The technical college I visited wants a small boxing humanoid robot, driven by one player with a wireless gamepad. Its mechatronics students will build about 20 a year for the college's own league. They repair them between rounds with hand tools, and want to make broken structural parts again in the school workshop overnight. It is a middle-priced product: cost matters, but a robot that lies broken during a tournament matters more.

What they need:

- Mass of at most 2 kg, the league's limit.
- In its fighting stance, with the arms hanging, it must fit the league's transport case: 450 mm high, 400 mm wide and 200 mm deep inside.
- It must step, stand on one foot, duck at least 40 mm from its stance and turn its upper body at least 60° each way.
- Reach of at least 200 mm from the shoulder to the end of a straight arm. The elbow must go from a right angle to straight in 0.3 s.
- Each arm must hold a 0.1 kg practice weight at its end, straight out in front.
- It must survive blows from another robot of its kind, falls onto a mat, and a landing on one foot with twice its own weight.
- Fifteen minutes of boxing on one charge, in bouts of three minutes with rests between.
- It must take the college's battery packs: two-cell lithium polymer, 7.4 V, 2,200 mAh, 74 by 34 by 18.5 mm, with an XT60 plug and a balance lead. They are charged outside the robot.
- The referee must be able to cut all drive with one hand, from above. A joint that is blocked must protect itself.

It is used indoors, dry, at room temperature, on a varnished wooden floor on which the feet must not slip.

## Design

**What the ring asks**

I start with a mass budget, because every leg torque follows from it. Fifteen servos come to 940 g, printed structure to 580 g, screws and bushes to 140 g, and pack and board to 140 g: 1.8 kg, or 17.7 N. That is a target: taken solid, the modelled prints come to about 750 g. Landing on one foot with twice that is 35 N.

The fifteen axes are one at the waist, three in each arm (shoulder pitch, shoulder roll, elbow) and four in each leg (hip roll, thigh, shin, ankle roll). All use one servo case, 40.4 by 20 by 40 mm, with an output on one face and an idler thread opposite. The legs get a stronger rating: 3.2 N m stalled and 1.05 steady, against 1.5 and 0.5 elsewhere.

**Legs that keep the soles level**

A serial leg needs pitch servos at hip, knee and ankle. That is one more in each leg, 130 g in all, so 1.93 kg before any brackets, and software must keep the sole level. I make thigh and shin each a parallelogram with one driven pivot. Two pitch servos a leg suffice, the sole stays parallel to the pelvis fore and aft, and the knee holds no servo. The price is that the robot cannot lean its trunk forward from the hips.

The link length is settled from two sides. In the stance the links lean 41° from upright, and they fold to 65°. A 60 mm link ducks 2 × 60 × (cos 41° − cos 65°) = 39.9 mm, just too little. A 90 mm link, with the whole weight on one foot, asks 17.7 N × 0.090 m × sin 41° = 1.04 N m, which uses up the steady rating. I take 76 mm: 50 mm of duck and 0.88 N m.

The hip roll servo on one foot carries the trunk and arms, 0.96 kg at 35.5 mm, and the lifted leg, swung 10° further out, 0.42 kg at about 110 mm: 0.79 N m. In a landing, a parallelogram at 65° sees 35 N × 0.076 m × sin 65° = 2.4 N m. If the foot lands on its outer edge in the stance, the ankle sees 35 N × 56 mm = 2.0 N m and the hip, 17 mm further in, 2.6. All stay under the stall torque. With a straddled leg, 20° out from upright, the hip would see about 4.5 N m, and its servo gives way. Before release, a test must show that its gears survive being driven back; if they don't, the hips need a stronger servo, which costs money and weight.

Each sole is 142 by 92 mm and 3.5 mm thick, with four rubber strips glued into its tread that stand 0.5 mm proud for the varnished floor.

**Where a blow goes**

The paddle's tip is 141 mm from the elbow and 223 mm below the shoulder's roll axis. A stalled elbow therefore gives or takes 1.5 / 0.141 = 10.6 N at the tip, and a sideways blow of 1.5 / 0.223 = 6.7 N turns the shoulder.

A single forearm plate would hang on one side of the elbow servo. I use two paddles, 54 mm apart and tied by three hexagonal bars, one on the horn and one on the idler side. If the horn-side paddle takes the sideways blow alone, it bends at the horn's rim with 6.7 N × 131 mm = 880 N mm. At 3 mm thick and 25 mm wide that is 23 MPa; at 2 mm it would be 53, more than PETG bears. So the paddles are 3 mm, as are the pelvis plates.

The limb servos are carried on both sides in the same way: four M3 screws in the disc horn, and opposite it a brass bush on which the driven plate runs. At a leg's stall each horn screw takes 3.2 / (4 × 0.007) = 114 N if friction under its head gives way, or 19 MPa on a 2 mm plate.

Waist and shoulder pitch have no room for an idler. A sideways blow at a hanging arm's tip tilts the shoulder by 6.7 N × 0.237 m = 1.6 N m, which I won't hang on a 5.9 mm spline. Each of these three joints turns on a thin ball bearing, 30 by 37 by 4 mm, inside its disc. A turned aluminium hub fits over the horn's rim and carries the inner ring; a printed ring clamps the outer one. The horn has no centre screw and hangs 0.4 mm clear on its spline, so scatter in the prints does not pull on the shaft.

**Plates that students can make again**

Sheet aluminium 1 mm thick would weigh about the same as 2 mm plastic, but its corner brackets and bosses would be separate parts, and a plate bent in a fall must be cut and folded again. Moulds make no sense for dozens of shapes at 20 robots a year. I print the frame in PETG. PLA would soften near the 55 °C that I allow a servo's case.

That decides the shapes. Plates lie flat on the bed, and everything that rises from them rises on one side where possible: corner rails 7 to 9 mm high, pads, bosses and keys. Tenons set the corners. M2 screws run into brass heat-set inserts, so they can be undone often. In hip and ankle blocks and upper arms, square keys carry the servo's torque, so the small screws need not. The bearing pockets are bored after printing, and the holes for horn screws, servo screws and bushes are drilled.

Bushes are turned from brass, hubs from aluminium bar. Rubber grips and foam pads are laser-cut. Servos, bearings, switch, plugs and screws are bought.

**Pack, stop and leads**

The case is 200 mm deep, so the pack can ride behind the chest, away from punches. It lies in a shut box between two 3 mm foam pads, each squeezed to 2.25 mm. One screw frees the cover.

A bout draws about 6.9 A on average, and 80% of 2.2 Ah lasts 15 minutes. With every servo stalled the draw is 8 × 4 + 7 × 2.5 = 49.5 A, within the 60 A that an XT60 bears briefly.

One board in the head gives each servo its own plug and resettable fuse. A leg's fuse trips at 3 A, and a stalled leg servo draws 4. The stop is a round rocker switch on top of the head: opened, it takes the drive off the transistors of both servo rails.

Leads from the lower leg run along the front edges of the inner rear links, because the rear closes when a leg folds. All leg leads cross the waist in an S-shaped loop and rise in a 9.5 mm duct between back plate and battery box. Screwed bars hold them in combs on pelvis and chest.

**Order of assembly and service**

Inserts and link bushes go in on the bench. Hip and ankle blocks close round their servos, knees join thigh to shin, and the feet follow. Both legs hang on the pelvis back before the front closes it. The waist bearing, chest, board and head come next, then the arms; leads, guard and battery come last. A servo comes out by undoing screws; only cable ties are cut.

**Check against the note**

- Mass: not shown, and likely missed. With solid prints the budget is 1.97 kg, and it leaves out bearings, hubs and leads. Before release, plates must be thinned or opened, and the robot weighed.
- Case: met, 401 high, 334 wide and 154 mm deep.
- Duck: met, 50 mm. Upper body: met, 90° each way, but the paddles hang beside the hips, so the arms must be lifted first.
- One foot: torque met in the stance at 1.8 kg, 0.88 N m against 1.05; 2 kg would ask 0.98. In the deepest squat it is up to 17.7 N × 0.076 m × sin 65° = 1.2 N m, above the steady rating, so only for a moment. Stepping and balance are to be tested.
- Reach: met, 223 mm. Elbow: 90° at 375°/s is 0.24 s unloaded; to be tested with the arm's inertia.
- Practice weight: met by estimate. It asks 0.98 N × 0.237 m = 0.23 N m of the shoulder, and the arm itself about 0.2, against a steady 0.5. The arm is still to be weighed.
- Landing: servo torques met in the stance, missed on the outer edge of a straddled foot. The prints are to be tested, as are blows and falls.
- Fifteen minutes: to be tested; the estimated draw just allows it, with nothing to spare. Without rests I expect the servos to reach their heat limit in five to six minutes. A bout warms the hottest by some 20 K, so five bouts from 22 °C stay under 55 °C only with rests of about five minutes. The college must say how long its rests are; shorter ones need servos that run cooler.
- Pack: met, with a bay of 77 by 38 by 23 mm and sockets for both its plugs. Stop: missed, since the referee must hit the "off" half of a 12 mm rocker on a moving robot. There are no brakes, so the robot sags when it is cut. Before release, the rocker must give way to a stop button with a broad head, which cuts the drive wherever it is pressed and stays off until it is twisted; its room above the board has still to be worked out, and so has a guard that keeps punches, but not the referee's hand, from setting it off: fingers must get round the head to twist it, while the edge of a 3 mm paddle must not reach it. The model still has the rocker, without such a guard.
- Blocked joint: a leg's fuse should act in about ten seconds; to be tested. Elsewhere a stall draws 2.5 A, but only 2.2 at 6.6 V, just where those fuses trip: they must be a size smaller.
- Grip on varnish: to be tested. Repair between rounds: to be tested, since a leg's pitch servo comes out only after its block is opened. Overnight printing: to be tested on the larger pieces.
- Cost: not costed; parts and machining must be priced before release.

Two more things stay open. The servos' hole pattern must be checked on a sample before plates are printed, and the controller's software, which reads the gamepad and watches heat and cell voltage, has still to be written.

design.py (build123d, millimetres) builds the pieces and their assembly, and ends with product, the parts list, where each made piece names the folder of its shop programs. Its other words: bodies: what moves as one, the first standing still; joins: how the copies of a body hold; joints: a tree, each at 0 in the pose drawn; loops: pins that close a linkage; cables: drawn only; order: each copy with the way it comes from, and how far; show: about six seconds of the product at work; yearly: how many are made in a year; spec: the ratings, loads, sizes and flows of such a product; drives: what moves each axis; tools: tool points with their payload; balances: it walks, flies, swims or balances. Part 1 of 3:

FILE: design.py
"""Boxing humanoid"Anthony Zero", light version: printed plates round fifteen servos."""

from collections import defaultdict
from itertools import product as pairs
from math import asin, atan2, cos, hypot, radians, sin, tan

from build123d import *


SIDES = (-1, 1)
UPWARD, DOWNWARD = (Align.CENTER, Align.CENTER, Align.MIN), (Align.CENTER, Align.CENTER, Align.MAX)

# Plates and their fastening
PLATE, THICK_PLATE = 2, 3  # paddles and pelvis plates are a millimetre thicker than the rest, against knocks
HEAD_RECESS, PIVOT_RECESS = 4.6, 8.5  # for a screw's head
RAIL = 5  # width of the corner rails that take the frame screws
RAIL_TOP = 7  # a rail's height, with its plate
RAIL_SCREW = 3.5  # frame screw from the railed plate's outer face, and from the rail's top
INSERT, INSERT_L, INSERT_HOLE = 3, 4, 5.5  # every frame screw is an M2 in a brass heat-set insert; its hole's depth
INSERT_POST = 7  # round an insert that stands alone
TENON, TENON_OUT, MORTISE_DEPTH = 4, 1, 1.25  # tenons set the plates of each corner and take the shear off its screws
KEY, KEY_H, KEY_AT = 5, 3, (RAIL_TOP + PLATE) / 2  # square keys carry the servos' torque from the sides of blocks and arms into their rails
FIT, LEAD_IN = 0.1, 0.3  # play on each side of a printed seat, and the chamfer at a mouth
SEAT_ROOM = MORTISE_DEPTH - TENON_OUT  # under the end of a tenon or key
PILOT, CLEAR = 1.9, 2.5  # pilot for ST2.2, and clearance for it and for M2; used as printed, which is a tenth smaller
M2_CLEAR, M3_CLEAR = 2.2, 3.2  # ISO 273 fine, drilled, since these screws carry the servos' torque
M2_SINK = 4.4  # for an ISO 7046 head
SPARE_HOLE = 2.1  # left empty
PAD, PAD_D = 1.5, 6  # seats between a plate and a servo's face

# Servo: a robot servo of standard size, dual shaft, without ears. Its order names the holes of both faces.
SERVO_SHORT, SERVO_LONG = 10.1, 30.3  # the case's ends from the output
SERVO_W, SERVO_H = 20, 40
SERVO_SEAMS = (12, 27)  # below the horn face
SERVO_HOLES = list(pairs((11.5, 27.5), (-7.5, 7.5)))  # M2, in both faces
NEAR_HOLES, FAR_HOLES = SERVO_HOLES[:2], SERVO_HOLES[2:]
SERVO_THREAD, IDLER_THREAD = 6, 9  # the idler's is a brass insert
IDLER_SEAT, IDLER_SEAT_DEPTH = 6, 1.5  # the recess round that insert
COLLAR_D, COLLAR_H, SPLINE_D = 13, 1.5, 5.9  # 25-tooth servo spline
LEAD_Z, GROMMET = 28, 2  # the lead leaves the long end
HORN_D, HORN_T, HORN_TOP = 20, 3, 6  # HORN_TOP: above the case
HORN_CIRCLE, HORN_THREAD = 14, 3  # the stock 25T aluminium disc horn: four M3 holes on this circle
HORN_HOLES = [(HORN_CIRCLE / 2 * cos(radians(a)), HORN_CIRCLE / 2 * sin(radians(a))) for a in range(0, 360, 90)]
HORN_SCREWS = (6, 8, 10)  # flanged M3: at 15 MPa on the plate, four hold 3.7 N m by friction; at a leg's stall their shanks would bear 19 MPa
HORN_CENTRE, HORN_OPENING = 6, 21  # clear of the horn's centre screw, and of its rim
SERVO_FACE = SERVO_H / 2  # from the middle of a joint: the case's faces,
CAGE = SERVO_FACE + PAD + PLATE  # the outside of the plates that hold it,
FORK = SERVO_FACE + HORN_TOP  # and the inside of the plates that it drives
RATINGS = {"Servo": {"rated": 0.5, "peak": 1.5, "speed": 375}, "Leg servo": {"rated": 1.05, "peak": 3.2, "speed": 375}}
VOLTS, STALL_AMPS = 7.4, {"Servo": 2.5, "Leg servo": 4}
HOLD_AMPS = {"Servo": 1.1, "Leg servo": 1.5}  # of each one's resettable fuse, which trips at twice that

# Pivots
PIVOT_D, JOURNAL_D, JOURNAL_L = 5, 4.9, 2.6
BUSH_D, BUSH_CHAMFER, BUSH_THREAD, IDLER_BORE = 8, 0.3, 3, 3.2
BOSS_D, BOSS_TOP = 10, 5  # a link bush's knurled shank is pressed into such a boss
SHANK_D, SHANK_L = 5.05, 4.8
SPIGOT_D, SPIGOT_L = 5.9, IDLER_SEAT_DEPTH  # an idler bush stands in the servo's recess, on the insert
END_PLAY = 0.3  # on each side of a plate that runs on a bush
LINK_GAP = 1  # between a link or knee side and the face that carries its bush
BUSH_GAPS = {"Link bush": LINK_GAP, "Idler bush": HORN_TOP}

# Legs; in a block, (forward, toward the knee) from the roll axis
ANKLE_Z, HIP_X = 30, 35.5
SPLAY, CROUCH = 4.5, 41  # the stance: legs out from upright, links forward from upright
LEG_OUT = 10.5  # the middle of a leg, outward of its roll axes
LINK = 76
FRONT_PIVOT, REAR_PIVOT = (19, 20), (-16, 36)
KNEE_SPAN = 58  # between the knee's front pivots
LEG = 2 * (FRONT_PIVOT[1] + LINK * cos(radians(CROUCH))) + KNEE_SPAN
HIP_Z = ANKLE_Z + LEG * cos(radians(SPLAY))
BLOCK_BACK = 11.5  # a block's edge away from the knee
FRONT_LOBE, REAR_LOBE = 6, 10.5
BLOCK_SCREWS, BLOCK_HOLE = (-6, 6), 19
BLOCK_END_HIGH, BLOCK_END_LOW = 14.5, 11.5  # the hollow edge toward the knee
BLOCK_END_T, BLOCK_END_RIM = PLATE + PAD, 14  # a block end lies solid on the servo, and swells round the horn's opening
FRONT_LINK_W = 13
REAR_LINK_W, REAR_LINK_END = 22, 17
REAR_LINK_WINDOW, REAR_LINK_HOLES = (17, 39, 9), (46, 62)
TIE_AT, TIE_W, TIE_T, TIE_HEAD = 34.5, 2.5, 1, (4.7, 5, 3.6)  # a cable tie through each inner rear link's window
TIE_BAR = (REAR_LINK_W - REAR_LINK_WINDOW[2]) / 2  # the strip of plate that a tie goes round
CROSS_MID, CROSS_L, CROSS_WINDOW = 40, 45, (42, 22)  # CROSS_MID: along the link from its block
CROSS_SCREWS, CROSS_SCREW_OUT, CROSS_HOLES = 31, 3.5, (53, 22)
FRONT_LINK_HOLES = 13  # between the cross plate's screws
KNEE_FRONT_H, KNEE_OPENING, KNEE_HOLES = 44, (34, 28, 12), (47, 22)
KNEE_SCREWS = (-15.5, -6.5, 6.5, 15.5)
KNEE_EDGE = FRONT_PIVOT[0] + FRONT_LOBE

# Feet; (outward, forward) from the ankle axis
SOLE_L, SOLE_IN, SOLE_OUT, SOLE_WAIST, SOLE_R = 142, 36, 56, 50, 6
TREAD = 1.5  # a bevelled layer added under each sole for strength; all heights count from its top
GRIP, GRIP_T, GRIP_SUNK = (80, 7, 2), 1, 0.5  # rubber strips let into the tread
GRIPS = [(8, y) for y in (-58, -32, 32, 58)]
SOLE_HOLES = list(pairs((-29, 51), (-65, 65)))
SOLE_SLOT, SOLE_SLOT_AT = (33, 15), (3.5, 43.5)
SOLE_OVAL, SOLE_OVAL_AT = (31, 17), (18.5, 1)
SOLE_EYE, SOLE_EYE_AT = 23, (-11.5, 5)
UPRIGHT_LOBE, UPRIGHT_OUT = 11.5, 30
UPRIGHT_HOLES, UPRIGHT_HOLE_Z = (-8.5, 0.25, 9, 17.75, 26.5), 4.7
FOOT_TENONS = (UPRIGHT_HOLES[0], UPRIGHT_HOLES[-1])
FOOT_SCREWS = [(a + b) / 2 for a, b in zip(UPRIGHT_HOLES[:3], UPRIGHT_HOLES[1:])]  # from below, between those holes
FOOT_SCREW_IN, FOOT_SCREW_GRIP = 4, 1.5  # from an upright's outer face; sole left under the head
FOOT_RAIL_OUT = 16.5  # stops short, so that the ankle block can tip

# Pelvis and waist
PELVIS_TOP, PELVIS_W, PELVIS_LOBE = 289, 67, 11.5
PELVIS_WINDOW = (42, 257, 279)  # width, sill, top
PELVIS_ARCH = 240
PELVIS_SCREW_X, PELVIS_TENON_X, PELVIS_HOLE_X, CRADLE_SCREW_X = 26.5, 18, 10, 7.5
CRADLE_W, CRADLE_T, CRADLE_POST = 21, 6, 32
WAIST_AHEAD = 13
WAIST_FACE = PELVIS_TOP - PLATE
PELVIS_SCREWS = ((PELVIS_SCREW_X, PELVIS_TOP - RAIL_SCREW), (CRADLE_SCREW_X, WAIST_FACE - SERVO_H - CRADLE_T / 2))

# Waist and shoulders have no idler. Each turns on a ball bearing inside its disc, which takes weight, pull, shear and tilt;
# both rings are clamped. Heights are above the servo's face
WAIST_DISC, SHOULDER_DISC = 72, 50
BEARING_BORE, BEARING_D, BEARING_W = 30, 37, 4  # 6706, on a turned hub k6 and in a bored pocket H7
BEARING_LAND, BEARING_NIP = 1, 0.1  # a shoulder covers so much of one ring; each ring stands proud of its seat, to be clamped
SEAT_T, DISC_RIM, DISC_GAP = 1.5, 1.5, 0.5  # the seat under the outer ring, the waist disc's wall, and the room between what turns and what stands
BEARING_Z = PLATE + SEAT_T
BEARING_TOP = BEARING_Z + BEARING_W
LIP_T = 1  # of the clamp ring over the outer ring, and of the hub's flange under the inner one
CLAMP_TOP, CLAMP_HEAD = BEARING_TOP + LIP_T, 6  # the clamp ring's face, and the seat of its screws' heads
CLAMP_R, CLAMP_LUG = (BEARING_D + SHOULDER_DISC) / 4, 4  # the circle of its screws; at a shoulder, a lug takes the servo's two far screws as well
CLAMP_SCREWS = {name: [(CLAMP_R * cos(radians(a)), CLAMP_R * sin(radians(a))) for a in angles]
                for name, angles in (("Waist", (45, 115, 245, 315)), ("Shoulder", (162, 198)))}  # from the servo's long end
# These three horns have no centre screw. Each hangs in its hub, clear of its seat on the spline, and slides there as the prints' heights scatter.
HORN_FLOAT, HORN_FIT = 0.4, 0.1
HUB_Z, HUB_TOP = BEARING_Z - LIP_T, BEARING_TOP - BEARING_NIP
SHOULDER_WASHER = LIP_T + DISC_GAP

# Chest and head; depths are forward of the hips
FLOOR_Z = WAIST_FACE + BEARING_TOP
FLOOR_TOP, FLOOR_W = FLOOR_Z + PLATE, 108
FLOOR_SCREW_Z, FLOOR_SCREW_X, FLOOR_TENON_X = 300, 40, 34
FLOOR_HUB, FLOOR_HUB_T, FLOOR_NOTCH = 57, 5, 48  # spreads the waist bearing's moment; the face plate is notched over it
DECK_TOP, DECK_TENON_X = 333, 12
DECK_SCREW_Z = 336.5
FACE, BACK, GUARD = 29, -36, 58  # inner faces
BACK_TOP, BACK_SCREW_X, BACK_WINDOW = 340, 36, (21, 315, 20, 18)
DECK_EYE = 18  # lets a driver reach the waist horn's screws
GUARD_W = (114, 100)  # at its foot and top
GUARD_FOOT_X, GUARD_TOP_X, GUARD_TENON_X = 50.5, 39.5, 30
GUARD_HOLE, GUARD_HOLE_AT = 20, (28.5, 315.5)
GUARD_DECK_W, GUARD_DECK_X, GUARD_DECK_SCREW = 98, 21, 4.5
HEAD_W, HEAD_TOP, HEAD_TOP_L = 88, 390, 44  # HEAD_W: between the sides
HEAD_NOTCH = (80, 11, 8)  # in the top's rear edge, over the servos' plugs
HEAD_SCREW = 2  # forward, in each side
HEAD_FOOT_SCREWS, HEAD_FOOT_TENON, HEAD_TENON_X = (-10, 18), 4, 30
HEAD_NOSE, HEAD_CREST, HEAD_NAPE = (40, 362, 374), (-38, 394, 5), -16
HEAD_SLOT = ((-25.5, 380), (-16.5, 360), 9)
EYE_D, EYE_X, EYE_Z = 20, 20, 370.5

# Shoulders and arms
SHOULDER_X, SHOULDER_Z, SHOULDER_RISE = 49.3, 319.7, 10  # the pitch servo's face, and its axis above level
SHOULDER_SCREWS, SHOULDER_SCREW_IN, SHOULDER_TENON = (-13, -3.5, 6), 3, -8.25
SHOULDER_TOP, SHOULDER_SKIRT = 13.5, 22.5  # the shoulder plate's edges, above and below the axis
SHOULDER_RIBS = (((11, SHOULDER_TOP), 3.5), ((-16, -11), 7))  # above and below the servo: their edges and heights
YOKE_IN = BEARING_TOP + SHOULDER_WASHER  # out from the pitch servo's face
YOKE_H, YOKE_LOBE, YOKE_SCREWS, YOKE_TENON = 39, 11.5, (-9, 0, 9), 14.5
YOKE_HOLES = list(pairs((4.5,), (-17, 17)))  # at the ends of the row of screws
YOKE_RAIL, YOKE_HUB, YOKE_HUB_T = 7.5, 30, 4  # the hub takes the roll servo's torque from the rails to the horn
YOKE_TIE, YOKE_TIE_BAR = (14, 2), 8  # a cable tie through two slots in the rear cheek
ROLL_OUT, ROLL_DOWN = 42, 14
ARM_OUT = 5.5  # the middle of the arm, outward of the roll axis
ARM_TOP, ARM_PLATE_END, ARM_SCREWS = 8.5, 36, (13, 31.5)  # down from the roll axis
ARM_KEY, ARM_HOLES = sum(ARM_SCREWS) / 2, (17, 27.5)
ARM_TIE = 16  # a cable tie round the rear arm plate's lower bar, outward of the roll axis
ARM_WINDOW, ARM_HEEL = (27, 18, 48), 64
ELBOW = (9, 82)  # forward and down from the roll axis
ELBOW_TILT = 36  # the elbow servo leans back in the arm
ELBOW_WASHER, PADDLE_EYE = 2, 3
PADDLE_EDGE = 0.5  # the striking edges are bevelled
PADDLE_NECK, PADDLE_FLARE, PADDLE_TIP = 12.5, (30, 110), (113, 10, 28.3)
PADDLE_L = PADDLE_TIP[0] + PADDLE_TIP[2]
BARS = [(55, 0), (117, 28), (117, -28)]
BAR_AF, BAR_SUNK = 7, 0.5  # each end of a bar stands in a hexagonal seat
BAR_L = 2 * (FORK + BAR_SUNK) + ELBOW_WASHER
BAR_PILOT, BAR_CLEAR, BAR_DEPTH = 2.5, 3.3, 12  # for ST2.9 tapping screws
ARM_POSE = {"right": (-14, 0, 35), "left": (-19, 0, 42)}  # pitch, roll and elbow in the stance

# Battery, in a shut box on the back, out of the way of punches; in the box, x is toward the robot's right
BATTERY = (74, 34, 18.5)  # two-cell "shorty" pack
BAY = (77, 38, 23)  # room for the pack's tolerance and swelling; it lies between two foam pads
BOX_W, BOX_H, BOX_D = 96, BAY[1] + 2 * PLATE, BAY[2] + PLATE
BAY_X = (BOX_W - BAY[0]) / 2 - PLATE
BAY_STOP = 21.5  # height of the wall at the pack's lead end; the leads pass over it
DUCT = 9.5  # between box and back plate: the servos' leads rise in it
BOX_POST, BOX_SCREWS = 7, list(pairs((-38.5, 38.5), (12.5, 26.5)))  # up from the box's underside
BOX_SINK, BOX_SCREW_SUNK = 4.9, 0.25  # countersinks
DRIVER_HOLE = 5.5  # in the pad for the box's screws, and in the box for the lead bar's
COVER_TAB, COVER_TAB_X, COVER_LIP = 8, 28, 1.75
HOOD, HOOD_TOP, HOOD_BEVEL = (-BOX_W / 2, 21.5), 59.5, 8  # the cover's hood lies over the pack's plug and wires
LATCH_AT, LATCH_BOSS, INSERT_D, INSERT_DEPTH = (14.5, 45), (9, 7.5), 4, 6.5  # M3 heat-set insert for the cover's screw
FOAM, FOAM_T = (72, 26, 3), 3  # self-adhesive
PACK_Y = PLATE + BATTERY[1] / 2

# Electrics
BOARD, BOARD_R, BOARD_T, BOARD_AHEAD = (84, 62), 2, 1.6, -4
BOARD_HOLES, BOARD_HOLE, BOARD_POST = list(pairs((-37.5, 37.5), (-27, -2))), 2.7, 8
BOARD_Z = DECK_TOP + BOARD_POST
# The servos' plugs hold by friction and pull straight up. A finger has 11.8 between the rows, and as much before and behind them.
SOCKET_X, SOCKET_PITCH, SOCKET_ROWS = 12.4, 8, (26.5, 6.5)
SOCKET_GRID = [(SOCKET_X + k * SOCKET_PITCH, y) for k in range(4) for y in SOCKET_ROWS]
SOCKET, SOCKET_WALL, PLUG = (5.8, 7.62, 3.2), (1, 5.08, 11.7), (4.8, 8.2, 12.8)  # Molex KK 254: the header's base and friction wall, and the plug
SOCKET_H = SOCKET[2] + PLUG[2]
BOARD_RESTS, REST_D = [(s * (SOCKET_X + k * SOCKET_PITCH), y) for s in SIDES for k, y in zip((1.5, 0.5), SOCKET_ROWS)], 4  # posts between the sockets' pins
SPARE_SOCKET = SOCKET_GRID[6]  # the balance lead has this place
BALANCE_SOCKET, SWITCH_SOCKET, XH_PITCH, XH_H = (SPARE_SOCKET[0], 25.8), (-37.5, -18.5), 2.5, 10
POWER_AT, POWER_PITCH, POWER_PIN = 16.6, 7.2, 2.7  # the pins of the XT60, which lies with its mouth to the rear
FUSE_AT, FUSE_PEG = (POWER_PITCH / 2, 3.3), 2.4  # a blade fuse's holder on each side
XT60, XT60_REACH, XT60_NOSE, XT60_GRIP = (15.6, 18.3, 8.1), 16.4, 7.5, 13
XT60_WALL, XT60_TIGHT = 0.8, 0.02  # the socket's shroud, and the plug's push fit in it
SWITCH_HOLE, SWITCH_AT = 15, (-30, 8)  # panel hole of a round rocker switch, on top of the head and out of the way of punches
SWITCH_BEZEL, SWITCH_LIP, SWITCH_DEPTH, SWITCH_TAB, SWITCH_TABS = 18, 1.8, 12, 7, (-3.5, 3.5)
ROCKER_D, ROCKER_TIP = 12.2, 10
LEAD_D, POWER_D, POWER_BEND = 1.3, 3.5, 11.5  # a flat 22 AWG lead's thickness, and 14 AWG silicone wire
COMB_PITCH, COMB_SLOT, COMB_H, COMB_DEPTH, COMB_BAR = 3.3, 1.6, 6, 3.5, 4  # a bar squeezes the leads, 3.9 wide, on edge into each comb
PELVIS_COMB_Z, CHEST_COMB_Z, WAIST_LOOP = 251, 329.5, 14
PELVIS_CLAMPS, CHEST_CLAMPS = (-6.5, 0, 6.5), (-11.5, -1.5, 1.5, 11.5)  # the bars' screws and the leads' slots, in pitches toward the robot's left
PELVIS_LANES = (-5, -4, -3, -2, 2, 3, 4, 5)
WAIST_LANE, LEG_LANES, ARM_LANES = -3, (4, 5, 6, 7), (8, 9, 10)
LEFT_LANES = (*LEG_LANES, *ARM_LANES)
SOCKETS = {**dict(zip((WAIST_LANE, *(-k for k in LEFT_LANES)), ((-x, y) for x, y in SOCKET_GRID))),
           **dict(zip(LEFT_LANES, (spot for spot in SOCKET_GRID if spot != SPARE_SOCKET)))}  # by their lanes in the chest's comb


# ---------------------------------------------------------------- features that many pieces share


def belt(*wheels):
    """An outline that runs anticlockwise round circles (x, y, r): r = 0 is a corner, r < 0 a hollow."""
    runs = []
    for (x0, y0, r0), (x1, y1, r1) in zip(wheels, wheels[1:] + wheels[:1]):
        way = atan2(y1 - y0, x1 - x0) - asin((r1 - r0) / hypot(x1 - x0, y1 - y0))
        out = Vector(sin(way), -cos(way))
        runs.append((Vector(x0, y0) + out * r0, Vector(x1, y1) + out * r1))
    edges = []
    for (start, end), (onward, _) in zip(runs, runs[1:] + runs[:1]):
        edges.append(Edge.make_line(start, end))
        if (onward - end).length > 1e-6:
            edges.append(Edge.make_tangent_arc(end, end - start, onward))
    return Face(Wire(edges))


def mirrored(*wheels):
    """The circles of an outline's right half, from below upward, followed by those of its left half."""
    return (*wheels, *((-x, y, r) for x, y, r in reversed(wheels) if x))


def plate(outline, thickness=PLATE):
    extrude(outline, amount=thickness, dir=(0, 0, 1))


def window(outline):
    extrude(outline, amount=RAIL_TOP + 1, dir=(0, 0, 1), mode=Mode.SUBTRACT)


def rounded_box(x, y, width, height, r):
    dx, dy = width / 2 - r, height / 2 - r
    return belt((x + dx, y - dy, r), (x + dx, y + dy, r), (x - dx, y + dy, r), (x - dx, y - dy, r))


def slot(start, end, width):
    return belt((*start, width / 2), (*end, width / 2))


def holes(points, d):
    with Locations(*points):
        Cylinder(d / 2, 4 * RAIL_TOP, mode=Mode.SUBTRACT)


def bores(points, d, faces):
    """Drilled holes for a bush, with a lead-in at each of these faces."""
    holes(points, d)
    with Locations(*[Plane((x, y, z), z_dir=(0, 0, -1 if z else 1)) for x, y in points for z in faces]):
        Cone(d / 2 + LEAD_IN, d / 2, LEAD_IN, align=UPWARD, mode=Mode.SUBTRACT)


def posts(points, d, top):
    with Locations(*points):
        Cylinder(d / 2, top, align=UPWARD)


def rail(xs, ys, top=RAIL_TOP, bottom=0, mode=Mode.ADD):
    with Locations((sum(xs) / 2, sum(ys) / 2, bottom)):
        Box(abs(xs[1] - xs[0]), abs(ys[1] - ys[0]), top - bottom, align=UPWARD, mode=mode)


def tenons(points, way, top=PLATE, out=TENON_OUT):
    """Tabs that stand out of an edge, or out of a rail over a ledge, with a lead-in at both ends."""
    half = TENON / 2
    tab = belt((0, -half, 0), (out - LEAD_IN, -half, 0), (out, LEAD_IN - half, 0), (out, half - LEAD_IN, 0), (out - LEAD_IN, half, 0), (0, half, 0))
    for x, y in points:
        plate(Plane((x, y, 0), x_dir=way, z_dir=(0, 0, 1)) * tab, top)


def mortises(points, turn=0, face=PLATE, depth=MORTISE_DEPTH, width=PLATE):
    """Seats for tenons, sunk into that face; unturned, their length lies along x."""
    with Locations(*[(x, y, face) for x, y in points]):
        Box(TENON + 2 * FIT, width + 2 * FIT, 2 * depth, rotation=(0, 0, turn), mode=Mode.SUBTRACT)


def keys(y):
    """On the inner face of a block's or arm's side: one key for the rail of each end plate."""
    for s in SIDES:
        key = Solid.make_box(KEY - 2 * FIT, KEY, PLATE + KEY_H, Plane((s * (CAGE - KEY_AT) - KEY / 2 + FIT, y - KEY / 2, 0)))
        add(key.chamfer(LEAD_IN, None, key.edges().group_by(Axis.Z)[-1]))


def keyway(x, way, y):
    """The notch for a key, in a rail whose outer face is at x."""
    rail((x, x + way * (KEY_H + SEAT_ROOM)), (y - KEY / 2 - FIT, y + KEY / 2 + FIT), RAIL_TOP, PLATE, Mode.SUBTRACT)


def pilots(points, along, d=INSERT, depth=INSERT_HOLE):
    with Locations(*[Plane(p, z_dir=along) for p in points]):
        Cylinder(d / 2, depth, align=UPWARD, mode=Mode.SUBTRACT)


def recesses(points, d, floor=PLATE):
    pilots([(x, y, floor) for x, y in points], (0, 0, 1), d, THICK_PLATE)


def servo_seat(points, padded=True):
    """Holes for the four screws in a servo's face, with the pads that it stands on."""
    if padded:
        posts(points, PAD_D, PLATE + PAD)
    holes(points, M2_CLEAR)


def horn_seat(x=0, y=0, centre=HORN_CENTRE):
    holes([(x, y)], centre)
    holes([(x + dx, y + dy) for dx, dy in HORN_HOLES], M3_CLEAR)


def axle_seat(x, y, horn, faces=(0,)):
    """A driven plate is screwed on the horn on one side of a joint, and runs on a bush on the other."""
    if horn:
        horn_seat(x, y)
    else:
        bores([(x, y)], PIVOT_D, faces)


def bearing_seat(name, turned=lambda x, y: (x, y)):
    """In the plate under a bearing: the servo's seat, with the two screws under the hub sunk, and inserts for the clamp ring."""
    inserts = [turned(*spot) for spot in CLAMP_SCREWS[name]]
    posts(inserts, INSERT_POST, INSERT_HOLE)
    holes(inserts, INSERT)
    holes([turned(0, 0)], HORN_OPENING)
    servo_seat([turned(*spot) for spot in SERVO_HOLES], padded=False)
    with Locations(*[(*turned(*spot), 0) for spot in NEAR_HOLES]):
        Cone(M2_SINK / 2, M2_CLEAR / 2, (M2_SINK - M2_CLEAR) / 2, align=UPWARD, mode=Mode.SUBTRACT)


def bush_seats(points, entry):
    """Bosses for link bushes, which are pressed in at the face z = entry."""
    posts(points, BOSS_D, BOSS_TOP)
    bores(points, PIVOT_D, (entry,))


def comb(y, face, lanes, clamps):
    """A rib on a plate's rear face, where x is toward the robot's right, with a slot for each lead and inserts for its bar."""
    half = max(clamps) * COMB_PITCH + COMB_H / 2
    rail((-half, half), (y - COMB_H / 2, y + COMB_H / 2), face + COMB_DEPTH, face)
    with Locations(*[(-k * COMB_PITCH, y, face) for k in lanes]):
        Box(COMB_SLOT, COMB_H, COMB_DEPTH, align=UPWARD, mode=Mode.SUBTRACT)
    holes([(k * COMB_PITCH, y) for k in clamps], INSERT)


def comb_bar(clamps):
    with BuildPart() as bar:
        plate(rounded_box(0, 0, 2 * max(clamps) * COMB_PITCH + COMB_H, COMB_H, 1), COMB_BAR)
        holes([(k * COMB_PITCH, 0) for k in clamps], CLEAR)
    return bar.part


def other_hand(part):
    with BuildPart() as piece:
        add(part)
        mirror(about=Plane.YZ, mode=Mode.REPLACE)
    return piece.part


# ---------------------------------------------------------------- feet


def make_right_sole():
    """x outward, y forward."""
    end, hollow = SOLE_L / 2 - SOLE_R, 300
    screws = [(x, s * (FORK + PLATE - FOOT_SCREW_IN)) for x in FOOT_SCREWS for s in SIDES]
    with BuildPart() as sole:
        outline = belt((SOLE_R - SOLE_IN, -end, SOLE_R), (SOLE_OUT - SOLE_R, -end, SOLE_R), (SOLE_WAIST + hollow, 0, -hollow),
                       (SOLE_OUT - SOLE_R, end, SOLE_R), (SOLE_R - SOLE_IN, end, SOLE_R))
        plate(outline)
        extrude(outline, amount=TREAD, dir=(0, 0, -1))
        chamfer(sole.edges().group_by(Axis.Z)[0], TREAD)
        with BuildSketch():
            with Locations(*[(SOLE_SLOT_AT[0], s * SOLE_SLOT_AT[1]) for s in SIDES]):
                SlotOverall(*SOLE_SLOT)
            with Locations(SOLE_OVAL_AT):
                SlotOverall(*SOLE_OVAL, rotation=90)
            with Locations(SOLE_EYE_AT):
                Circle(SOLE_EYE / 2)
        extrude(amount=PLATE, both=True, mode=Mode.SUBTRACT)
        with BuildSketch(Plane.XY.offset(-TREAD)):
            with Locations(*GRIPS):
                RectangleRounded(GRIP[0] + 4 * FIT, GRIP[1] + 4 * FIT, GRIP[2])
        extrude(amount=GRIP_SUNK, mode=Mode.SUBTRACT)
        holes(SOLE_HOLES, SPARE_HOLE)
        holes(screws, CLEAR)
        pilots([(x, y, PLATE - FOOT_SCREW_GRIP) for x, y in screws], (0, 0, -1), HEAD_RECESS)
        mortises([(x, s * (FORK + PLATE / 2)) for x in FOOT_TENONS for s in SIDES], depth=PLATE + SEAT_ROOM)
    return sole.part


def make_left_sole():
    return other_hand(make_right_sole())


def make_sole_grip():
    with BuildPart() as grip:
        plate(rounded_box(0, 0, *GRIP), GRIP_T)
    return grip.part


def upright(horn):
    """x outward, y up from the ankle axis, z toward the ankle block."""
    foot = PLATE - ANKLE_Z
    with BuildPart() as piece:
        plate(belt((-UPRIGHT_LOBE, foot, 0), (UPRIGHT_OUT, foot, 0), (UPRIGHT_OUT - 4, foot + 3, 4), (0, 0, UPRIGHT_LOBE)))
        rail((-UPRIGHT_LOBE, FOOT_RAIL_OUT), (foot, foot + RAIL))
        tenons([(x, foot) for x in FOOT_TENONS], (0, -1, 0), out=PLATE)
        axle_seat(0, 0, horn, (PLATE,))
        holes([(x, UPRIGHT_HOLE_Z - ANKLE_Z) for x in UPRIGHT_HOLES], SPARE_HOLE)
        pilots([(x, foot, FOOT_SCREW_IN) for x in FOOT_SCREWS], (0, 1, 0), depth=RAIL)
    return piece.part


def make_rear_upright_a():
    return upright(horn=True)


def make_rear_upright_b():
    return other_hand(upright(horn=True))


def make_front_upright_a():
    return upright(horn=False)


def make_front_upright_b():
    return other_hand(upright(horn=False))


# ---------------------------------------------------------------- legs


def block_side(horn):
    """Side of a hip or ankle block: x forward, y toward the knee, z into the block."""
    edge = FRONT_PIVOT[0] + FRONT_LOBE  # both edges clear the plates between which the block rolls
    with BuildPart() as piece:
        plate(belt((2 - edge, 2 - BLOCK_BACK, 2), (edge - 2, 2 - BLOCK_BACK, 2), (*FRONT_PIVOT, FRONT_LOBE), (19, 51.5, -25), (*REAR_PIVOT, REAR_LOBE), (-edge, BLOCK_END_HIGH, 0)))
        window(belt((-13, -1, 3), (12, -1, 3), (12, 10, 3), (-3, 14, 8), (-13, 19, 3)))
        axle_seat(*REAR_PIVOT, horn, (PLATE,))
        bush_seats([FRONT_PIVOT], entry=0)
        holes([(s * (CAGE - RAIL_SCREW), y) for s in SIDES for y in BLOCK_SCREWS], CLEAR)
        keys(0)
        # blind, since the keys stand behind them
        pilots([(s * BLOCK_HOLE, 0, 0) for s in SIDES], (0, 0, 1), SPARE_HOLE, TENON_OUT)
    return piece.part


def make_inner_block_side_a():
    return block_side(horn=True)


def make_inner_block_side_b():
    return other_hand(block_side(horn=True))


def make_outer_block_side_a():
    return block_side(horn=False)


def make_outer_block_side_b():
    return other_hand(block_side(horn=False))


def make_block_end_a():
    """Front or rear of a hip or ankle block, a tray round the roll servo's end: x outward from the roll axis, y toward the knee."""
    inner, outer, hollow = LEG_OUT - FORK, LEG_OUT + FORK, 30
    window_x, flank = (SERVO_HOLES[0][0] + SERVO_HOLES[-1][0]) / 2, SERVO_W / 2 + FIT
    rim, tray = (0, 0, BLOCK_END_RIM), (inner + RAIL, outer - RAIL)
    with BuildPart() as end:
        plate(belt((inner, -BLOCK_BACK, 0), rim, (outer, -BLOCK_BACK, 0), (outer, BLOCK_END_HIGH, 0),
                   (window_x, BLOCK_END_LOW + hollow, -hollow), rim, (inner, BLOCK_END_HIGH, 0)), RAIL_TOP)
        rail(tray, (-flank, flank), RAIL_TOP, BLOCK_END_T, Mode.SUBTRACT)
        chamfer(end.faces().sort_by(Axis.Z)[-1].inner_wires()[0].edges(), LEAD_IN)
        servo_seat(SERVO_HOLES, padded=False)
        holes([(0, 0)], HORN_OPENING)
        with BuildSketch():
            with Locations((window_x + 1.5, 0)):
                Ellipse(8.5, 5.5)
        extrude(amount=RAIL_TOP, mode=Mode.SUBTRACT)
        holes([(window_x + dx, s * 8.6) for dx in (-3.4, 0, 3.4) for s in SIDES], SPARE_HOLE)
        for x, s in ((inner, 1), (outer, -1)):
            keyway(x, s, 0)
            pilots([(x, y, RAIL_SCREW) for y in BLOCK_SCREWS], (s, 0, 0), depth=RAIL)
            # blind, since the frame screws pass behind them
            pilots([(x + s * RAIL / 2, y, 0) for y in BLOCK_SCREWS], (0, 0, 1), SPARE_HOLE, TENON_OUT)
    return end.part


def make_block_end_b():
    return other_hand(make_block_end_a())


def make_rear_link():
    """x along the link from the servo's axis, z away from the servo. Its forked end stands clear of the horn."""
    start, end, width = REAR_LINK_WINDOW
    half = REAR_LINK_W / 2
    with BuildPart() as link:
        plate(belt((7, 1 - half, 1), (SERVO_LONG, 20 - half, 20), (LINK, 0, REAR_LINK_END / 2), (SERVO_LONG, half - 20, 20), (7, half - 1, 1)))
        holes([(0, 0)], HORN_OPENING)
        window(rounded_box((start + end) / 2, 0, end - start, width, 3))
        servo_seat(SERVO_HOLES, padded=False)
        holes([(x, 0) for x in REAR_LINK_HOLES], CLEAR)
        bush_seats([(LINK, 0)], entry=BOSS_TOP)
    return link.part


def make_front_link():
    """x along the link from its block, y forward."""
    with BuildPart() as link:
        plate(slot((0, 0), (LINK, 0), FRONT_LINK_W))
        bores([(0, 0), (LINK, 0)], PIVOT_D, (0, PLATE))
        holes([(CROSS_MID + s * CROSS_SCREWS / 2, CROSS_SCREW_OUT) for s in SIDES], CLEAR)
        holes([(CROSS_MID + s * FRONT_LINK_HOLES / 2, CROSS_SCREW_OUT) for s in SIDES], SPARE_HOLE)
        mortises([(CROSS_MID, (FRONT_LINK_W + PLATE) / 2 - TENON_OUT)], depth=PLATE)
    return link.part


def make_cross_plate():
    """Lies on the front edges of two front links: x across the leg."""
    link = FORK + PLATE + LINK_GAP
    screw_z = PLATE + FRONT_LINK_W / 2 - CROSS_SCREW_OUT
    with BuildPart() as cross:
        plate(rounded_box(0, 0, 2 * (link + PLATE), CROSS_L, 1))
        window(rounded_box(0, 0, *CROSS_WINDOW, 3))
        for s in SIDES:
            rail((s * link, s * (link - RAIL)), (-CROSS_SCREWS / 2 - RAIL_SCREW, CROSS_SCREWS / 2 + RAIL_SCREW), screw_z + RAIL_SCREW)
            tenons([(s * link, 0)], (s, 0, 0), PLATE + TENON_OUT, PLATE)
            pilots([(s * link, t * CROSS_SCREWS / 2, screw_z) for t in SIDES], (-s, 0, 0))
        holes([(s * CROSS_HOLES[0] / 2, t * CROSS_HOLES[1] / 2) for s in SIDES for t in SIDES], SPARE_HOLE)
    return cross.part


def make_knee_side():
    """x forward, y up from the middle of the knee, z into the knee."""
    front = [(FRONT_PIVOT[0], s * KNEE_SPAN / 2) for s in SIDES]
    rear = [(REAR_PIVOT[0], s * (KNEE_SPAN / 2 + FRONT_PIVOT[1] - REAR_PIVOT[1])) for s in SIDES]
    with BuildPart() as side:
        plate(belt((*front[0], FRONT_LOBE), (*front[1], FRONT_LOBE), (*rear[1], REAR_LINK_END / 2), (*rear[0], REAR_LINK_END / 2)))
        window(belt((9, -15, 2), (9, 15, 2), (-5, 9, 2), (-5, -9, 2)))
        bush_seats(front, entry=0)
        bores(rear, PIVOT_D, (PLATE,))
        holes([(KNEE_EDGE - RAIL_SCREW, y) for y in KNEE_SCREWS], CLEAR)
        mortises([(KNEE_EDGE - RAIL / 2, 0)], turn=90, width=RAIL)
    return side.part


def make_knee_front():
    """x across the leg, y up."""
    with BuildPart() as front:
        plate(rounded_box(0, 0, 2 * (FORK + PLATE), KNEE_FRONT_H, 1))
        window(rounded_box(0, 0, *KNEE_OPENING))
        for s in SIDES:
            rail((s * FORK, s * (FORK - RAIL)), (KNEE_SCREWS[0] - RAIL_SCREW, KNEE_SCREWS[-1] + RAIL_SCREW), PLATE + 2 * RAIL_SCREW)
            tenons([(s * FORK, 0)], (s, 0, 0), RAIL_TOP)
            pilots([(s * FORK, y, PLATE + RAIL_SCREW) for y in KNEE_SCREWS], (-s, 0, 0))
        holes([(s * KNEE_HOLES[0] / 2, t * KNEE_HOLES[1] / 2) for s in SIDES for t in SIDES], SPARE_HOLE)
    return front.part


# ---------------------------------------------------------------- pelvis


def pelvis_plate(horn):
    """x across, y up from the hip axes, z outward."""
    top, arch = PELVIS_TOP - HIP_Z, PELVIS_ARCH - HIP_Z
    width, sill, head = PELVIS_WINDOW[0] / 2, PELVIS_WINDOW[1] - HIP_Z, PELVIS_WINDOW[2] - HIP_Z
    screws, flare = [(s * x, z - HIP_Z) for s in SIDES for x, z in PELVIS_SCREWS], 20
    with BuildPart() as piece:
        plate(belt(*mirrored((0, arch - 22, -24), (HIP_X, 0, PELVIS_LOBE), (PELVIS_W / 2 + flare, 27, -flare), (PELVIS_W / 2, top, 0))), THICK_PLATE)
        window(belt(*mirrored((width - 11, sill + 11, 11), (width - 3, head - 3, 3))))
        for s in SIDES:
            axle_seat(s * HIP_X, 0, horn)
        holes(screws, CLEAR)
        recesses(screws, HEAD_RECESS)
        holes([(s * PELVIS_HOLE_X, top - RAIL_SCREW) for s in SIDES], SPARE_HOLE)
        mortises([(s * PELVIS_TENON_X, top - PLATE / 2) for s in SIDES], face=0, depth=PLATE + SEAT_ROOM)
        if horn:
            comb(PELVIS_COMB_Z - HIP_Z, THICK_PLATE, PELVIS_LANES, PELVIS_CLAMPS)
        else:
            recesses([(s * HIP_X, 0) for s in SIDES], PIVOT_RECESS)
    return piece.part


def make_pelvis_back():
    return pelvis_plate(horn=True)


def make_pelvis_front():
    return pelvis_plate(horn=False)


def make_pelvis_lead_bar():
    return comb_bar(PELVIS_CLAMPS)


def make_pelvis_top():
    """Upside down: x across, y forward. The waist servo hangs under it."""
    with BuildPart() as top:
        plate(rounded_box(0, 0, PELVIS_W, 2 * FORK, 0.5))
        for s, t in pairs(SIDES, SIDES):
            rail((s * (PELVIS_SCREW_X - RAIL_SCREW), s * (PELVIS_SCREW_X + RAIL_SCREW)), (t * FORK, t * (FORK - RAIL)))
            tenons([(s * PELVIS_TENON_X, t * FORK)], (0, t, 0), out=PLATE)
        bearing_seat("Waist", lambda x, y: (y, WAIST_AHEAD - x))
        for t in SIDES:
            pilots([(s * PELVIS_SCREW_X, t * FORK, RAIL_SCREW) for s in SIDES], (0, -t, 0), depth=RAIL)
    return top.part


def make_waist_cradle():
    """x across, y forward. It carries the waist servo's foot, and its post backs the case."""
    post = WAIST_AHEAD - SERVO_LONG - 0.3
    screws = [(y, WAIST_AHEAD - x) for x, y in SERVO_HOLES]
    with BuildPart() as cradle:
        rail((-CRADLE_W / 2, CRADLE_W / 2), (-FORK, FORK), CRADLE_T)
        for s in SIDES:  # the lead passes between the post's halves
            rail((s * 4, s * CRADLE_W / 2), (post, 2 - FORK), CRADLE_T + CRADLE_POST)
        for s in SIDES:
            pilots([(t * CRADLE_SCREW_X, s * FORK, CRADLE_T / 2) for t in SIDES], (0, -s, 0))
        holes(screws, M2_CLEAR)
    return cradle.part


# ---------------------------------------------------------------- turntables of waist and shoulders; x toward the servo's long end


def shoulder_outline():
    """The disc, with its lug to the rear."""
    return belt((0, 0, SHOULDER_DISC / 2), *((x, y, CLAMP_LUG) for x, y in FAR_HOLES))


def clamp_ring(outline, screws):
    """Its outer face is z = 0. It houses the bearing's outer ring, and its lip draws that down on the seat."""
    high = CLAMP_TOP - BEARING_Z - BEARING_NIP
    with BuildPart() as ring:
        plate(outline, high)
        holes([(0, 0)], BEARING_D - 2 * BEARING_LAND)
        pilots([(0, 0, LIP_T)], (0, 0, 1), BEARING_D, BEARING_W)
        chamfer(ring.faces().sort_by(Axis.Z)[-1].inner_wires()[0].edges(), LEAD_IN)
        holes(screws, CLEAR)
        pilots([(x, y, 0) for x, y in screws], (0, 0, 1), HEAD_RECESS, CLAMP_TOP - CLAMP_HEAD)
    return ring.part


def make_waist_disc():
    """A tray on the pelvis top: its floor is the seat of the bearing's outer ring, and its wall hides the bearing."""
    high = BEARING_TOP - PLATE - DISC_GAP
    with BuildPart() as disc:
        Cylinder(WAIST_DISC / 2, high, align=UPWARD)
        pilots([(0, 0, SEAT_T)], (0, 0, 1), WAIST_DISC - 2 * DISC_RIM, high)
        holes([(0, 0)], BEARING_D - 2 * BEARING_LAND)
        holes([*CLAMP_SCREWS["Waist"], *FAR_HOLES], CLEAR)
    return disc.part


def make_waist_ring():
    return clamp_ring(Face(Wire.make_circle(SHOULDER_DISC / 2)), CLAMP_SCREWS["Waist"])


def make_shoulder_seat():
    with BuildPart() as seat:
        plate(shoulder_outline(), SEAT_T)
        holes([(0, 0)], BEARING_D - 2 * BEARING_LAND)
        holes([*CLAMP_SCREWS["Shoulder"], *FAR_HOLES], CLEAR)
    return seat.part


def make_shoulder_disc():
    return clamp_ring(shoulder_outline(), [*CLAMP_SCREWS["Shoulder"], *FAR_HOLES])


def make_shoulder_washer():
    """Between the bearing's inner ring and the yoke."""
    with BuildPart() as washer:
        Cylinder(BEARING_BORE / 2 + BEARING_LAND, SHOULDER_WASHER, align=UPWARD)
        horn_seat()
    return washer.part


def make_bearing_hub():
    """A cup, centred on the horn's rim. The horn's four screws draw its flange against the bearing's inner ring."""
    with BuildPart() as hub:
        Cylinder(BEARING_BORE / 2, HUB_TOP - HUB_Z, align=UPWARD)
        Cylinder(BEARING_BORE / 2 + BEARING_LAND, LIP_T, align=UPWARD)
        chamfer(hub.edges().group_by(Axis.Z)[-1], LEAD_IN)
        pilots([(0, 0, 0)], (0, 0, 1), HORN_D + HORN_FIT, HORN_TOP + HORN_FLOAT - HUB_Z)
        chamfer(hub.faces().sort_by(Axis.Z)[0].inner_wires()[0].edges(), LEAD_IN)
        horn_seat()
    return hub.part


# ---------------------------------------------------------------- chest and head


def flank(z):
    """Half the chest's width at that height: the flanks lie in the faces of the pitch servos."""
    return SHOULDER_X + (SHOULDER_Z - z) * tan(radians(SHOULDER_RISE))


def by_flank(inward, up):
    """A place across and above the ground, from the middle of a pitch servo's face."""
    c, s = cos(radians(SHOULDER_RISE)), sin(radians(SHOULDER_RISE))
    return SHOULDER_X - inward * c - up * s, SHOULDER_Z - inward * s + up * c


def chest_screws():
    """Holes that face and back share, for the floor and the shoulder plates."""
    half = [by_flank(SHOULDER_SCREW_IN, up) for up in SHOULDER_SCREWS]
    return [(side * x, z - FLOOR_TOP) for side in SIDES for x, z in (*half, (FLOOR_SCREW_X, FLOOR_SCREW_Z))]


def chest_wall(top):
    """What face and back share: x across, y up from the floor, z outward."""
    deck = DECK_TOP - FLOOR_TOP
    plate(belt(*mirrored((flank(FLOOR_TOP), 0, 0), (flank(DECK_TOP), deck, 0), (HEAD_W / 2, deck, 0), (HEAD_W / 2, top - FLOOR_TOP, 0))))
    holes(chest_screws(), CLEAR)
    x, z = by_flank(RAIL / 2, SHOULDER_TENON)
    for s in SIDES:
        mortises([(s * DECK_TENON_X, deck - PLATE / 2)], face=0)
        mortises([(s * FLOOR_TENON_X, RAIL / 2)], face=0, width=RAIL)
        mortises([(s * x, z - FLOOR_TOP)], 90 + s * SHOULDER_RISE, face=0, width=RAIL)


def make_face_plate():
    """Face and chest front in one."""
    with BuildPart() as face:
        chest_wall(HEAD_TOP)
        rail((-FLOOR_NOTCH / 2, FLOOR_NOTCH / 2), (0, FLOOR_HUB_T - PLATE), PLATE, mode=Mode.SUBTRACT)
        holes([(s * EYE_X, EYE_Z - FLOOR_TOP) for s in SIDES], EYE_D)
        holes([(0, DECK_SCREW_Z - FLOOR_TOP), (0, HEAD_TOP - RAIL_SCREW - FLOOR_TOP)], CLEAR)
        holes([(s * GUARD_DECK_X, DECK_TOP - GUARD_DECK_SCREW - FLOOR_TOP) for s in SIDES], CLEAR)
        mortises([(s * HEAD_TENON_X, HEAD_TOP - PLATE / 2 - FLOOR_TOP) for s in SIDES], face=0)
        mortises([(s * GUARD_TENON_X, DECK_TOP - PLATE / 2 - FLOOR_TOP) for s in SIDES], depth=PLATE)
    return face.part


def make_back_plate():
    """The pitch servos' leads leave by its windows, and its posts carry the battery box."""
    x, z, width, height = BACK_WINDOW
    box = [(x, y - PLATE) for x, y in BOX_SCREWS]
    with BuildPart() as back:
        chest_wall(BACK_TOP)
        for s in SIDES:
            window(rounded_box(s * x, z - FLOOR_TOP, width, height, 4))
        holes([(s * BACK_SCREW_X, DECK_SCREW_Z - FLOOR_TOP) for s in SIDES], CLEAR)
        comb(CHEST_COMB_Z - FLOOR_TOP, PLATE, SOCKETS, CHEST_CLAMPS)
        posts(box, BOX_POST, PLATE + DUCT)
        holes(box, PILOT)
    return back.part


def make_chest_lead_bar():
    return comb_bar(CHEST_CLAMPS)


def make_chest_floor():
    """x across, y backward."""
    screw_z = FLOOR_SCREW_Z - FLOOR_Z
    with BuildPart() as floor:
        plate(rounded_box(0, -(GUARD + BACK - PLATE) / 2, FLOOR_W, GUARD - BACK + PLATE, 0.5))
        posts([(0, -WAIST_AHEAD)], FLOOR_HUB, FLOOR_HUB_T)
        with BuildSketch():  # a groove for the clamp ring; the land inside it bears on the bearing's inner ring
            with Locations((0, -WAIST_AHEAD)):
                Circle(SHOULDER_DISC / 2 + DISC_GAP)
                Circle(BEARING_BORE / 2 + BEARING_LAND, mode=Mode.SUBTRACT)
        extrude(amount=LIP_T + DISC_GAP, mode=Mode.SUBTRACT)
        horn_seat(0, -WAIST_AHEAD)
        for s in SIDES:
            for x, y, way in ((FLOOR_SCREW_X, -FACE, 1), (FLOOR_SCREW_X, -BACK, -1), (GUARD_FOOT_X, -GUARD, 1)):
                rail((s * (x - 8), s * (x + 3)), (y, y + way * RAIL), screw_z + RAIL_SCREW)
                pilots([(s * x, y, screw_z)], (0, way, 0), depth=RAIL)
            tenons([(s * FLOOR_TENON_X, -FACE)], (0, -1, 0), RAIL_TOP)
            tenons([(s * FLOOR_TENON_X, -BACK)], (0, 1, 0), RAIL_TOP)
            tenons([(s * GUARD_TENON_X, -GUARD)], (0, -1, 0))
    return floor.part

def make_chest_guard():
    """x across, y up, z forward."""
    high = DECK_TOP - FLOOR_Z
    with BuildPart() as guard:
        plate(belt(*mirrored((GUARD_W[0] / 2 - 1, 1, 1), (GUARD_W[1] / 2 - 1, high - 1, 1))))
        holes([(GUARD_HOLE_AT[0], GUARD_HOLE_AT[1] - FLOOR_Z)], GUARD_HOLE)
        holes([(s * x, y) for s in SIDES for x, y in ((GUARD_FOOT_X, FLOOR_SCREW_Z - FLOOR_Z), (GUARD_TOP_X, high - GUARD_DECK_SCREW))], CLEAR)
        mortises([(s * GUARD_TENON_X, y) for s in SIDES for y in (PLATE / 2, high - PLATE / 2)], face=0)
    return guard.part


def make_guard_deck():
    """Upside down: x across, y forward."""
    with BuildPart() as deck:
        rail((-GUARD_DECK_W / 2, GUARD_DECK_W / 2), (FACE + PLATE, GUARD), PLATE)
        for s in SIDES:
            for x, y, way in ((GUARD_DECK_X, FACE + PLATE, 1), (GUARD_TOP_X, GUARD, -1)):
                rail((s * (x - RAIL_SCREW), s * (x + RAIL_SCREW)), (y, y + way * RAIL), GUARD_DECK_SCREW + RAIL_SCREW)
                tenons([(s * GUARD_TENON_X, y)], (0, -way, 0))
                pilots([(s * x, y, GUARD_DECK_SCREW)], (0, way, 0), depth=RAIL)
    return deck.part


def make_board_deck():
    """x across, y backward. It carries the board and the head's sides."""
    screw_z, half = DECK_SCREW_Z - DECK_TOP + PLATE, HEAD_W / 2
    high = screw_z + INSERT  # the rails stay under the board's clipped leads
    fixed, rests = ([(x, y - BOARD_AHEAD) for x, y in spots] for spots in (BOARD_HOLES, BOARD_RESTS))
    with BuildPart() as deck:
        rail((-half, half), (-FACE, -BACK), PLATE)
        holes([(0, -WAIST_AHEAD)], DECK_EYE)
        for x, y, way in ((0, -FACE, 1), *((s * BACK_SCREW_X, -BACK, -1) for s in SIDES)):
            rail((x - 5, x + 5), (y, y + way * RAIL), high)
            pilots([(x, y, screw_z)], (0, way, 0))
        for s in SIDES:
            rail((s * half, s * (half - RAIL)), (-HEAD_FOOT_SCREWS[1] - 4, 4 - HEAD_FOOT_SCREWS[0]), high)
            tenons([(s * DECK_TENON_X, -FACE)], (0, -1, 0))
            tenons([(s * DECK_TENON_X, -BACK)], (0, 1, 0))
            tenons([(s * half, -HEAD_FOOT_TENON)], (s, 0, 0), 2 * PLATE)
        posts(fixed, INSERT_POST, PLATE + BOARD_POST)
        posts(rests, REST_D, PLATE + BOARD_POST)
        pilots([(x, y, PLATE + BOARD_POST) for x, y in fixed], (0, 0, -1))
        for s in SIDES:
            pilots([(s * half, -ahead, screw_z) for ahead in HEAD_FOOT_SCREWS], (-s, 0, 0), depth=RAIL)
    return deck.part


def make_head_side():
    """x forward, y up from the deck."""
    nose, chin, brow = HEAD_NOSE[0], HEAD_NOSE[1] - DECK_TOP, HEAD_NOSE[2] - DECK_TOP
    face, top = FACE + PLATE, HEAD_TOP - DECK_TOP
    with BuildPart() as side:
        plate(belt((HEAD_NAPE, 0, 0), (nose, 0, 0), (nose, chin, 0), (face, brow, 0), (face, top, 0), (HEAD_CREST[0], HEAD_CREST[1] - DECK_TOP, HEAD_CREST[2])))
        window(slot(*[(x, z - DECK_TOP) for x, z in HEAD_SLOT[:2]], HEAD_SLOT[2]))
        holes([(HEAD_SCREW, top - RAIL_SCREW), *((x, DECK_SCREW_Z - DECK_TOP) for x in HEAD_FOOT_SCREWS)], CLEAR)
        mortises([(HEAD_FOOT_TENON, PLATE / 2)], depth=PLATE)
    return side.part


def make_head_top():
    """Upside down: x across, y forward."""
    half = HEAD_W / 2
    with BuildPart() as top:
        rail((-half, half), (FACE - HEAD_TOP_L, FACE), PLATE)
        window(rounded_box(0, FACE - HEAD_TOP_L, HEAD_NOTCH[0], 2 * HEAD_NOTCH[1], HEAD_NOTCH[2]))
        holes([SWITCH_AT], SWITCH_HOLE)
        rail((-5, 5), (FACE - RAIL, FACE))
        pilots([(0, FACE, RAIL_SCREW)], (0, -1, 0))
        for s in SIDES:
            rail((s * half, s * (half - RAIL)), (HEAD_SCREW - 5, HEAD_SCREW + 5))
            tenons([(s * HEAD_TENON_X, FACE)], (0, 1, 0))
            pilots([(s * half, HEAD_SCREW, RAIL_SCREW)], (-s, 0, 0))
    return top.part


def make_right_shoulder_plate():
    """x backward from the pitch axis, y up. Its ends lie on the edges of face and back."""
    screw_z = PLATE + SHOULDER_SCREW_IN
    with BuildPart() as piece:
        rail((-FACE - PLATE, PLATE - BACK), (-SHOULDER_SKIRT, SHOULDER_TOP), PLATE)
        for edges, high in SHOULDER_RIBS:
            rail((-FACE, -BACK), edges, high)
        for x, way in ((-FACE, 1), (-BACK, -1)):
            rail((x, x + way * RAIL), (SHOULDER_SCREWS[0] - RAIL_SCREW, SERVO_W / 2 + 1), screw_z + RAIL_SCREW)
            tenons([(x, SHOULDER_TENON)], (-way, 0, 0), RAIL_TOP)
            pilots([(x, y, screw_z) for y in SHOULDER_SCREWS], (way, 0, 0))
        bearing_seat("Shoulder")
    return piece.part


def make_left_shoulder_plate():
    return other_hand(make_right_shoulder_plate())


# ---------------------------------------------------------------- battery box


def make_battery_box():
    """x toward the robot's right, y up from its underside, z rearward."""
    half, inside = BOX_W / 2, BOX_W / 2 - PLATE
    stop = inside - BAY[0]
    (latch_x, latch_y), (boss_w, boss_l) = LATCH_AT, LATCH_BOSS
    rise = latch_y + boss_w / 2 - BOX_H
    with BuildPart() as box:
        plate(rounded_box(0, BOX_H / 2, BOX_W, BOX_H, PLATE), BOX_D)
        rail((-inside, inside), (PLATE, BOX_H - PLATE), BOX_D, PLATE, Mode.SUBTRACT)
        rail((stop - PLATE, stop), (PLATE, BAY_STOP), BOX_D)
        rail((-inside, stop - 2 * PLATE), (BOX_H - PLATE, BOX_H), BOX_D, PLATE, Mode.SUBTRACT)  # the leads' way up to the hood
        rail((-inside, inside), (0, PLATE), BOX_D + PLATE + COVER_LIP)
        for s in SIDES:  # the cover's tabs drop into these slots
            rail([s * COVER_TAB_X + t * (COVER_TAB / 2 + 2 * FIT) for t in SIDES], (0, PLATE), BOX_D + PLATE + 2.5 * FIT, BOX_D, Mode.SUBTRACT)
        with BuildSketch(Plane.YZ.offset(latch_x)):
            Polygon((BOX_H, BOX_D - boss_l - rise), (BOX_H + rise, BOX_D - boss_l), (BOX_H + rise, BOX_D), (BOX_H, BOX_D), align=None)
        extrude(amount=boss_w / 2, both=True)
        pilots([(latch_x, latch_y, BOX_D)], (0, 0, -1), INSERT_D, INSERT_DEPTH)
        with Locations(*[(x, y, PLATE) for x, y in BOX_SCREWS]):
            CounterSinkHole(CLEAR / 2, BOX_SINK / 2, PLATE, 90)
        pilots([(k * COMB_PITCH, CHEST_COMB_Z - FLOOR_Z, 0) for k in CHEST_CLAMPS], (0, 0, 1), DRIVER_HOLE, PLATE)
    return box.part


def make_battery_cover():
    """In the box's coordinates. It stands in the box's slots, and one screw holds it."""
    half, (left, right), foot = BOX_W / 2, HOOD, BOX_H + 2 * FIT

    def hood(inset):
        bevel, top = HOOD_BEVEL - inset / 2, HOOD_TOP - inset
        return [(right - inset, foot, 0), (right - inset, top - bevel, 0), (right - inset - bevel, top, 0), (left + inset + bevel, top, 0), (left + inset, top - bevel, 0), (left + inset, foot, 0)]

    with BuildPart() as cover:
        plate(belt(*hood(0)), BOX_D)
        extrude(belt(*hood(PLATE)), amount=BOX_D, dir=(0, 0, 1), mode=Mode.SUBTRACT)
        plate(Pos(Z=BOX_D) * belt((-half, PLATE, 0), (half, PLATE, 0), (half - PLATE, foot - PLATE, PLATE), *hood(0)[:-1]))
        for s in SIDES:
            tab = [(s * COVER_TAB_X + t * (COVER_TAB / 2 - lead), y, 0) for t, lead, y in ((-1, 0, PLATE), (-1, LEAD_IN, 0), (1, LEAD_IN, 0), (1, 0, PLATE))]
            plate(Pos(Z=BOX_D) * belt(*tab))
        pilots([(*LATCH_AT, BOX_D)], (0, 0, 1), BAR_CLEAR, PLATE)
    return cover.part


def make_battery_pad():
    with BuildPart() as pad:
        plate(rounded_box(0, 0, *FOAM), FOAM_T)
        holes([(x - BAY_X, y - PACK_Y) for x, y in BOX_SCREWS if x > 0], DRIVER_HOLE)
    return pad.part


# ---------------------------------------------------------------- arms


def make_yoke_base():
    """x forward, y up."""
    with BuildPart() as base:
        rail((-FORK, FORK), (-YOKE_H / 2, YOKE_H / 2), PLATE)
        rail((-FORK, FORK), (-YOKE_HUB / 2, YOKE_HUB / 2), YOKE_HUB_T)
        horn_seat()
        for s in SIDES:
            rail((s * FORK, s * (FORK - YOKE_RAIL)), (-YOKE_TENON - 2.5, YOKE_TENON + 2.5))
            tenons([(s * FORK, t * YOKE_TENON) for t in SIDES], (s, 0, 0), out=PLATE)
            pilots([(s * FORK, y, RAIL_SCREW) for y in YOKE_SCREWS], (-s, 0, 0))
    return base.part


def cheek(horn):
    """x outward from the yoke's base, y up from the pitch axis."""
    axle, half = (ROLL_OUT - YOKE_IN, -ROLL_DOWN), YOKE_H / 2
    with BuildPart() as piece:
        plate(belt((0, -half, 0), (*axle, YOKE_LOBE), (4, half - 4, 4), (0, half, 0)))
        axle_seat(*axle, horn, (0, PLATE))
        holes([(RAIL_SCREW, y) for y in YOKE_SCREWS], CLEAR)
        holes(YOKE_HOLES, SPARE_HOLE)
        mortises([(PLATE / 2, s * YOKE_TENON) for s in SIDES], 90, depth=PLATE)
        if horn:
            for s in SIDES:
                window(rounded_box(YOKE_TIE[0], YOKE_TIE[1] + s * (YOKE_TIE_BAR / 2 + 0.8), TIE_W + 1.5, 1.6, 0.5))
    return piece.part


def make_rear_cheek():
    return cheek(horn=True)


def make_front_cheek():
    return cheek(horn=False)
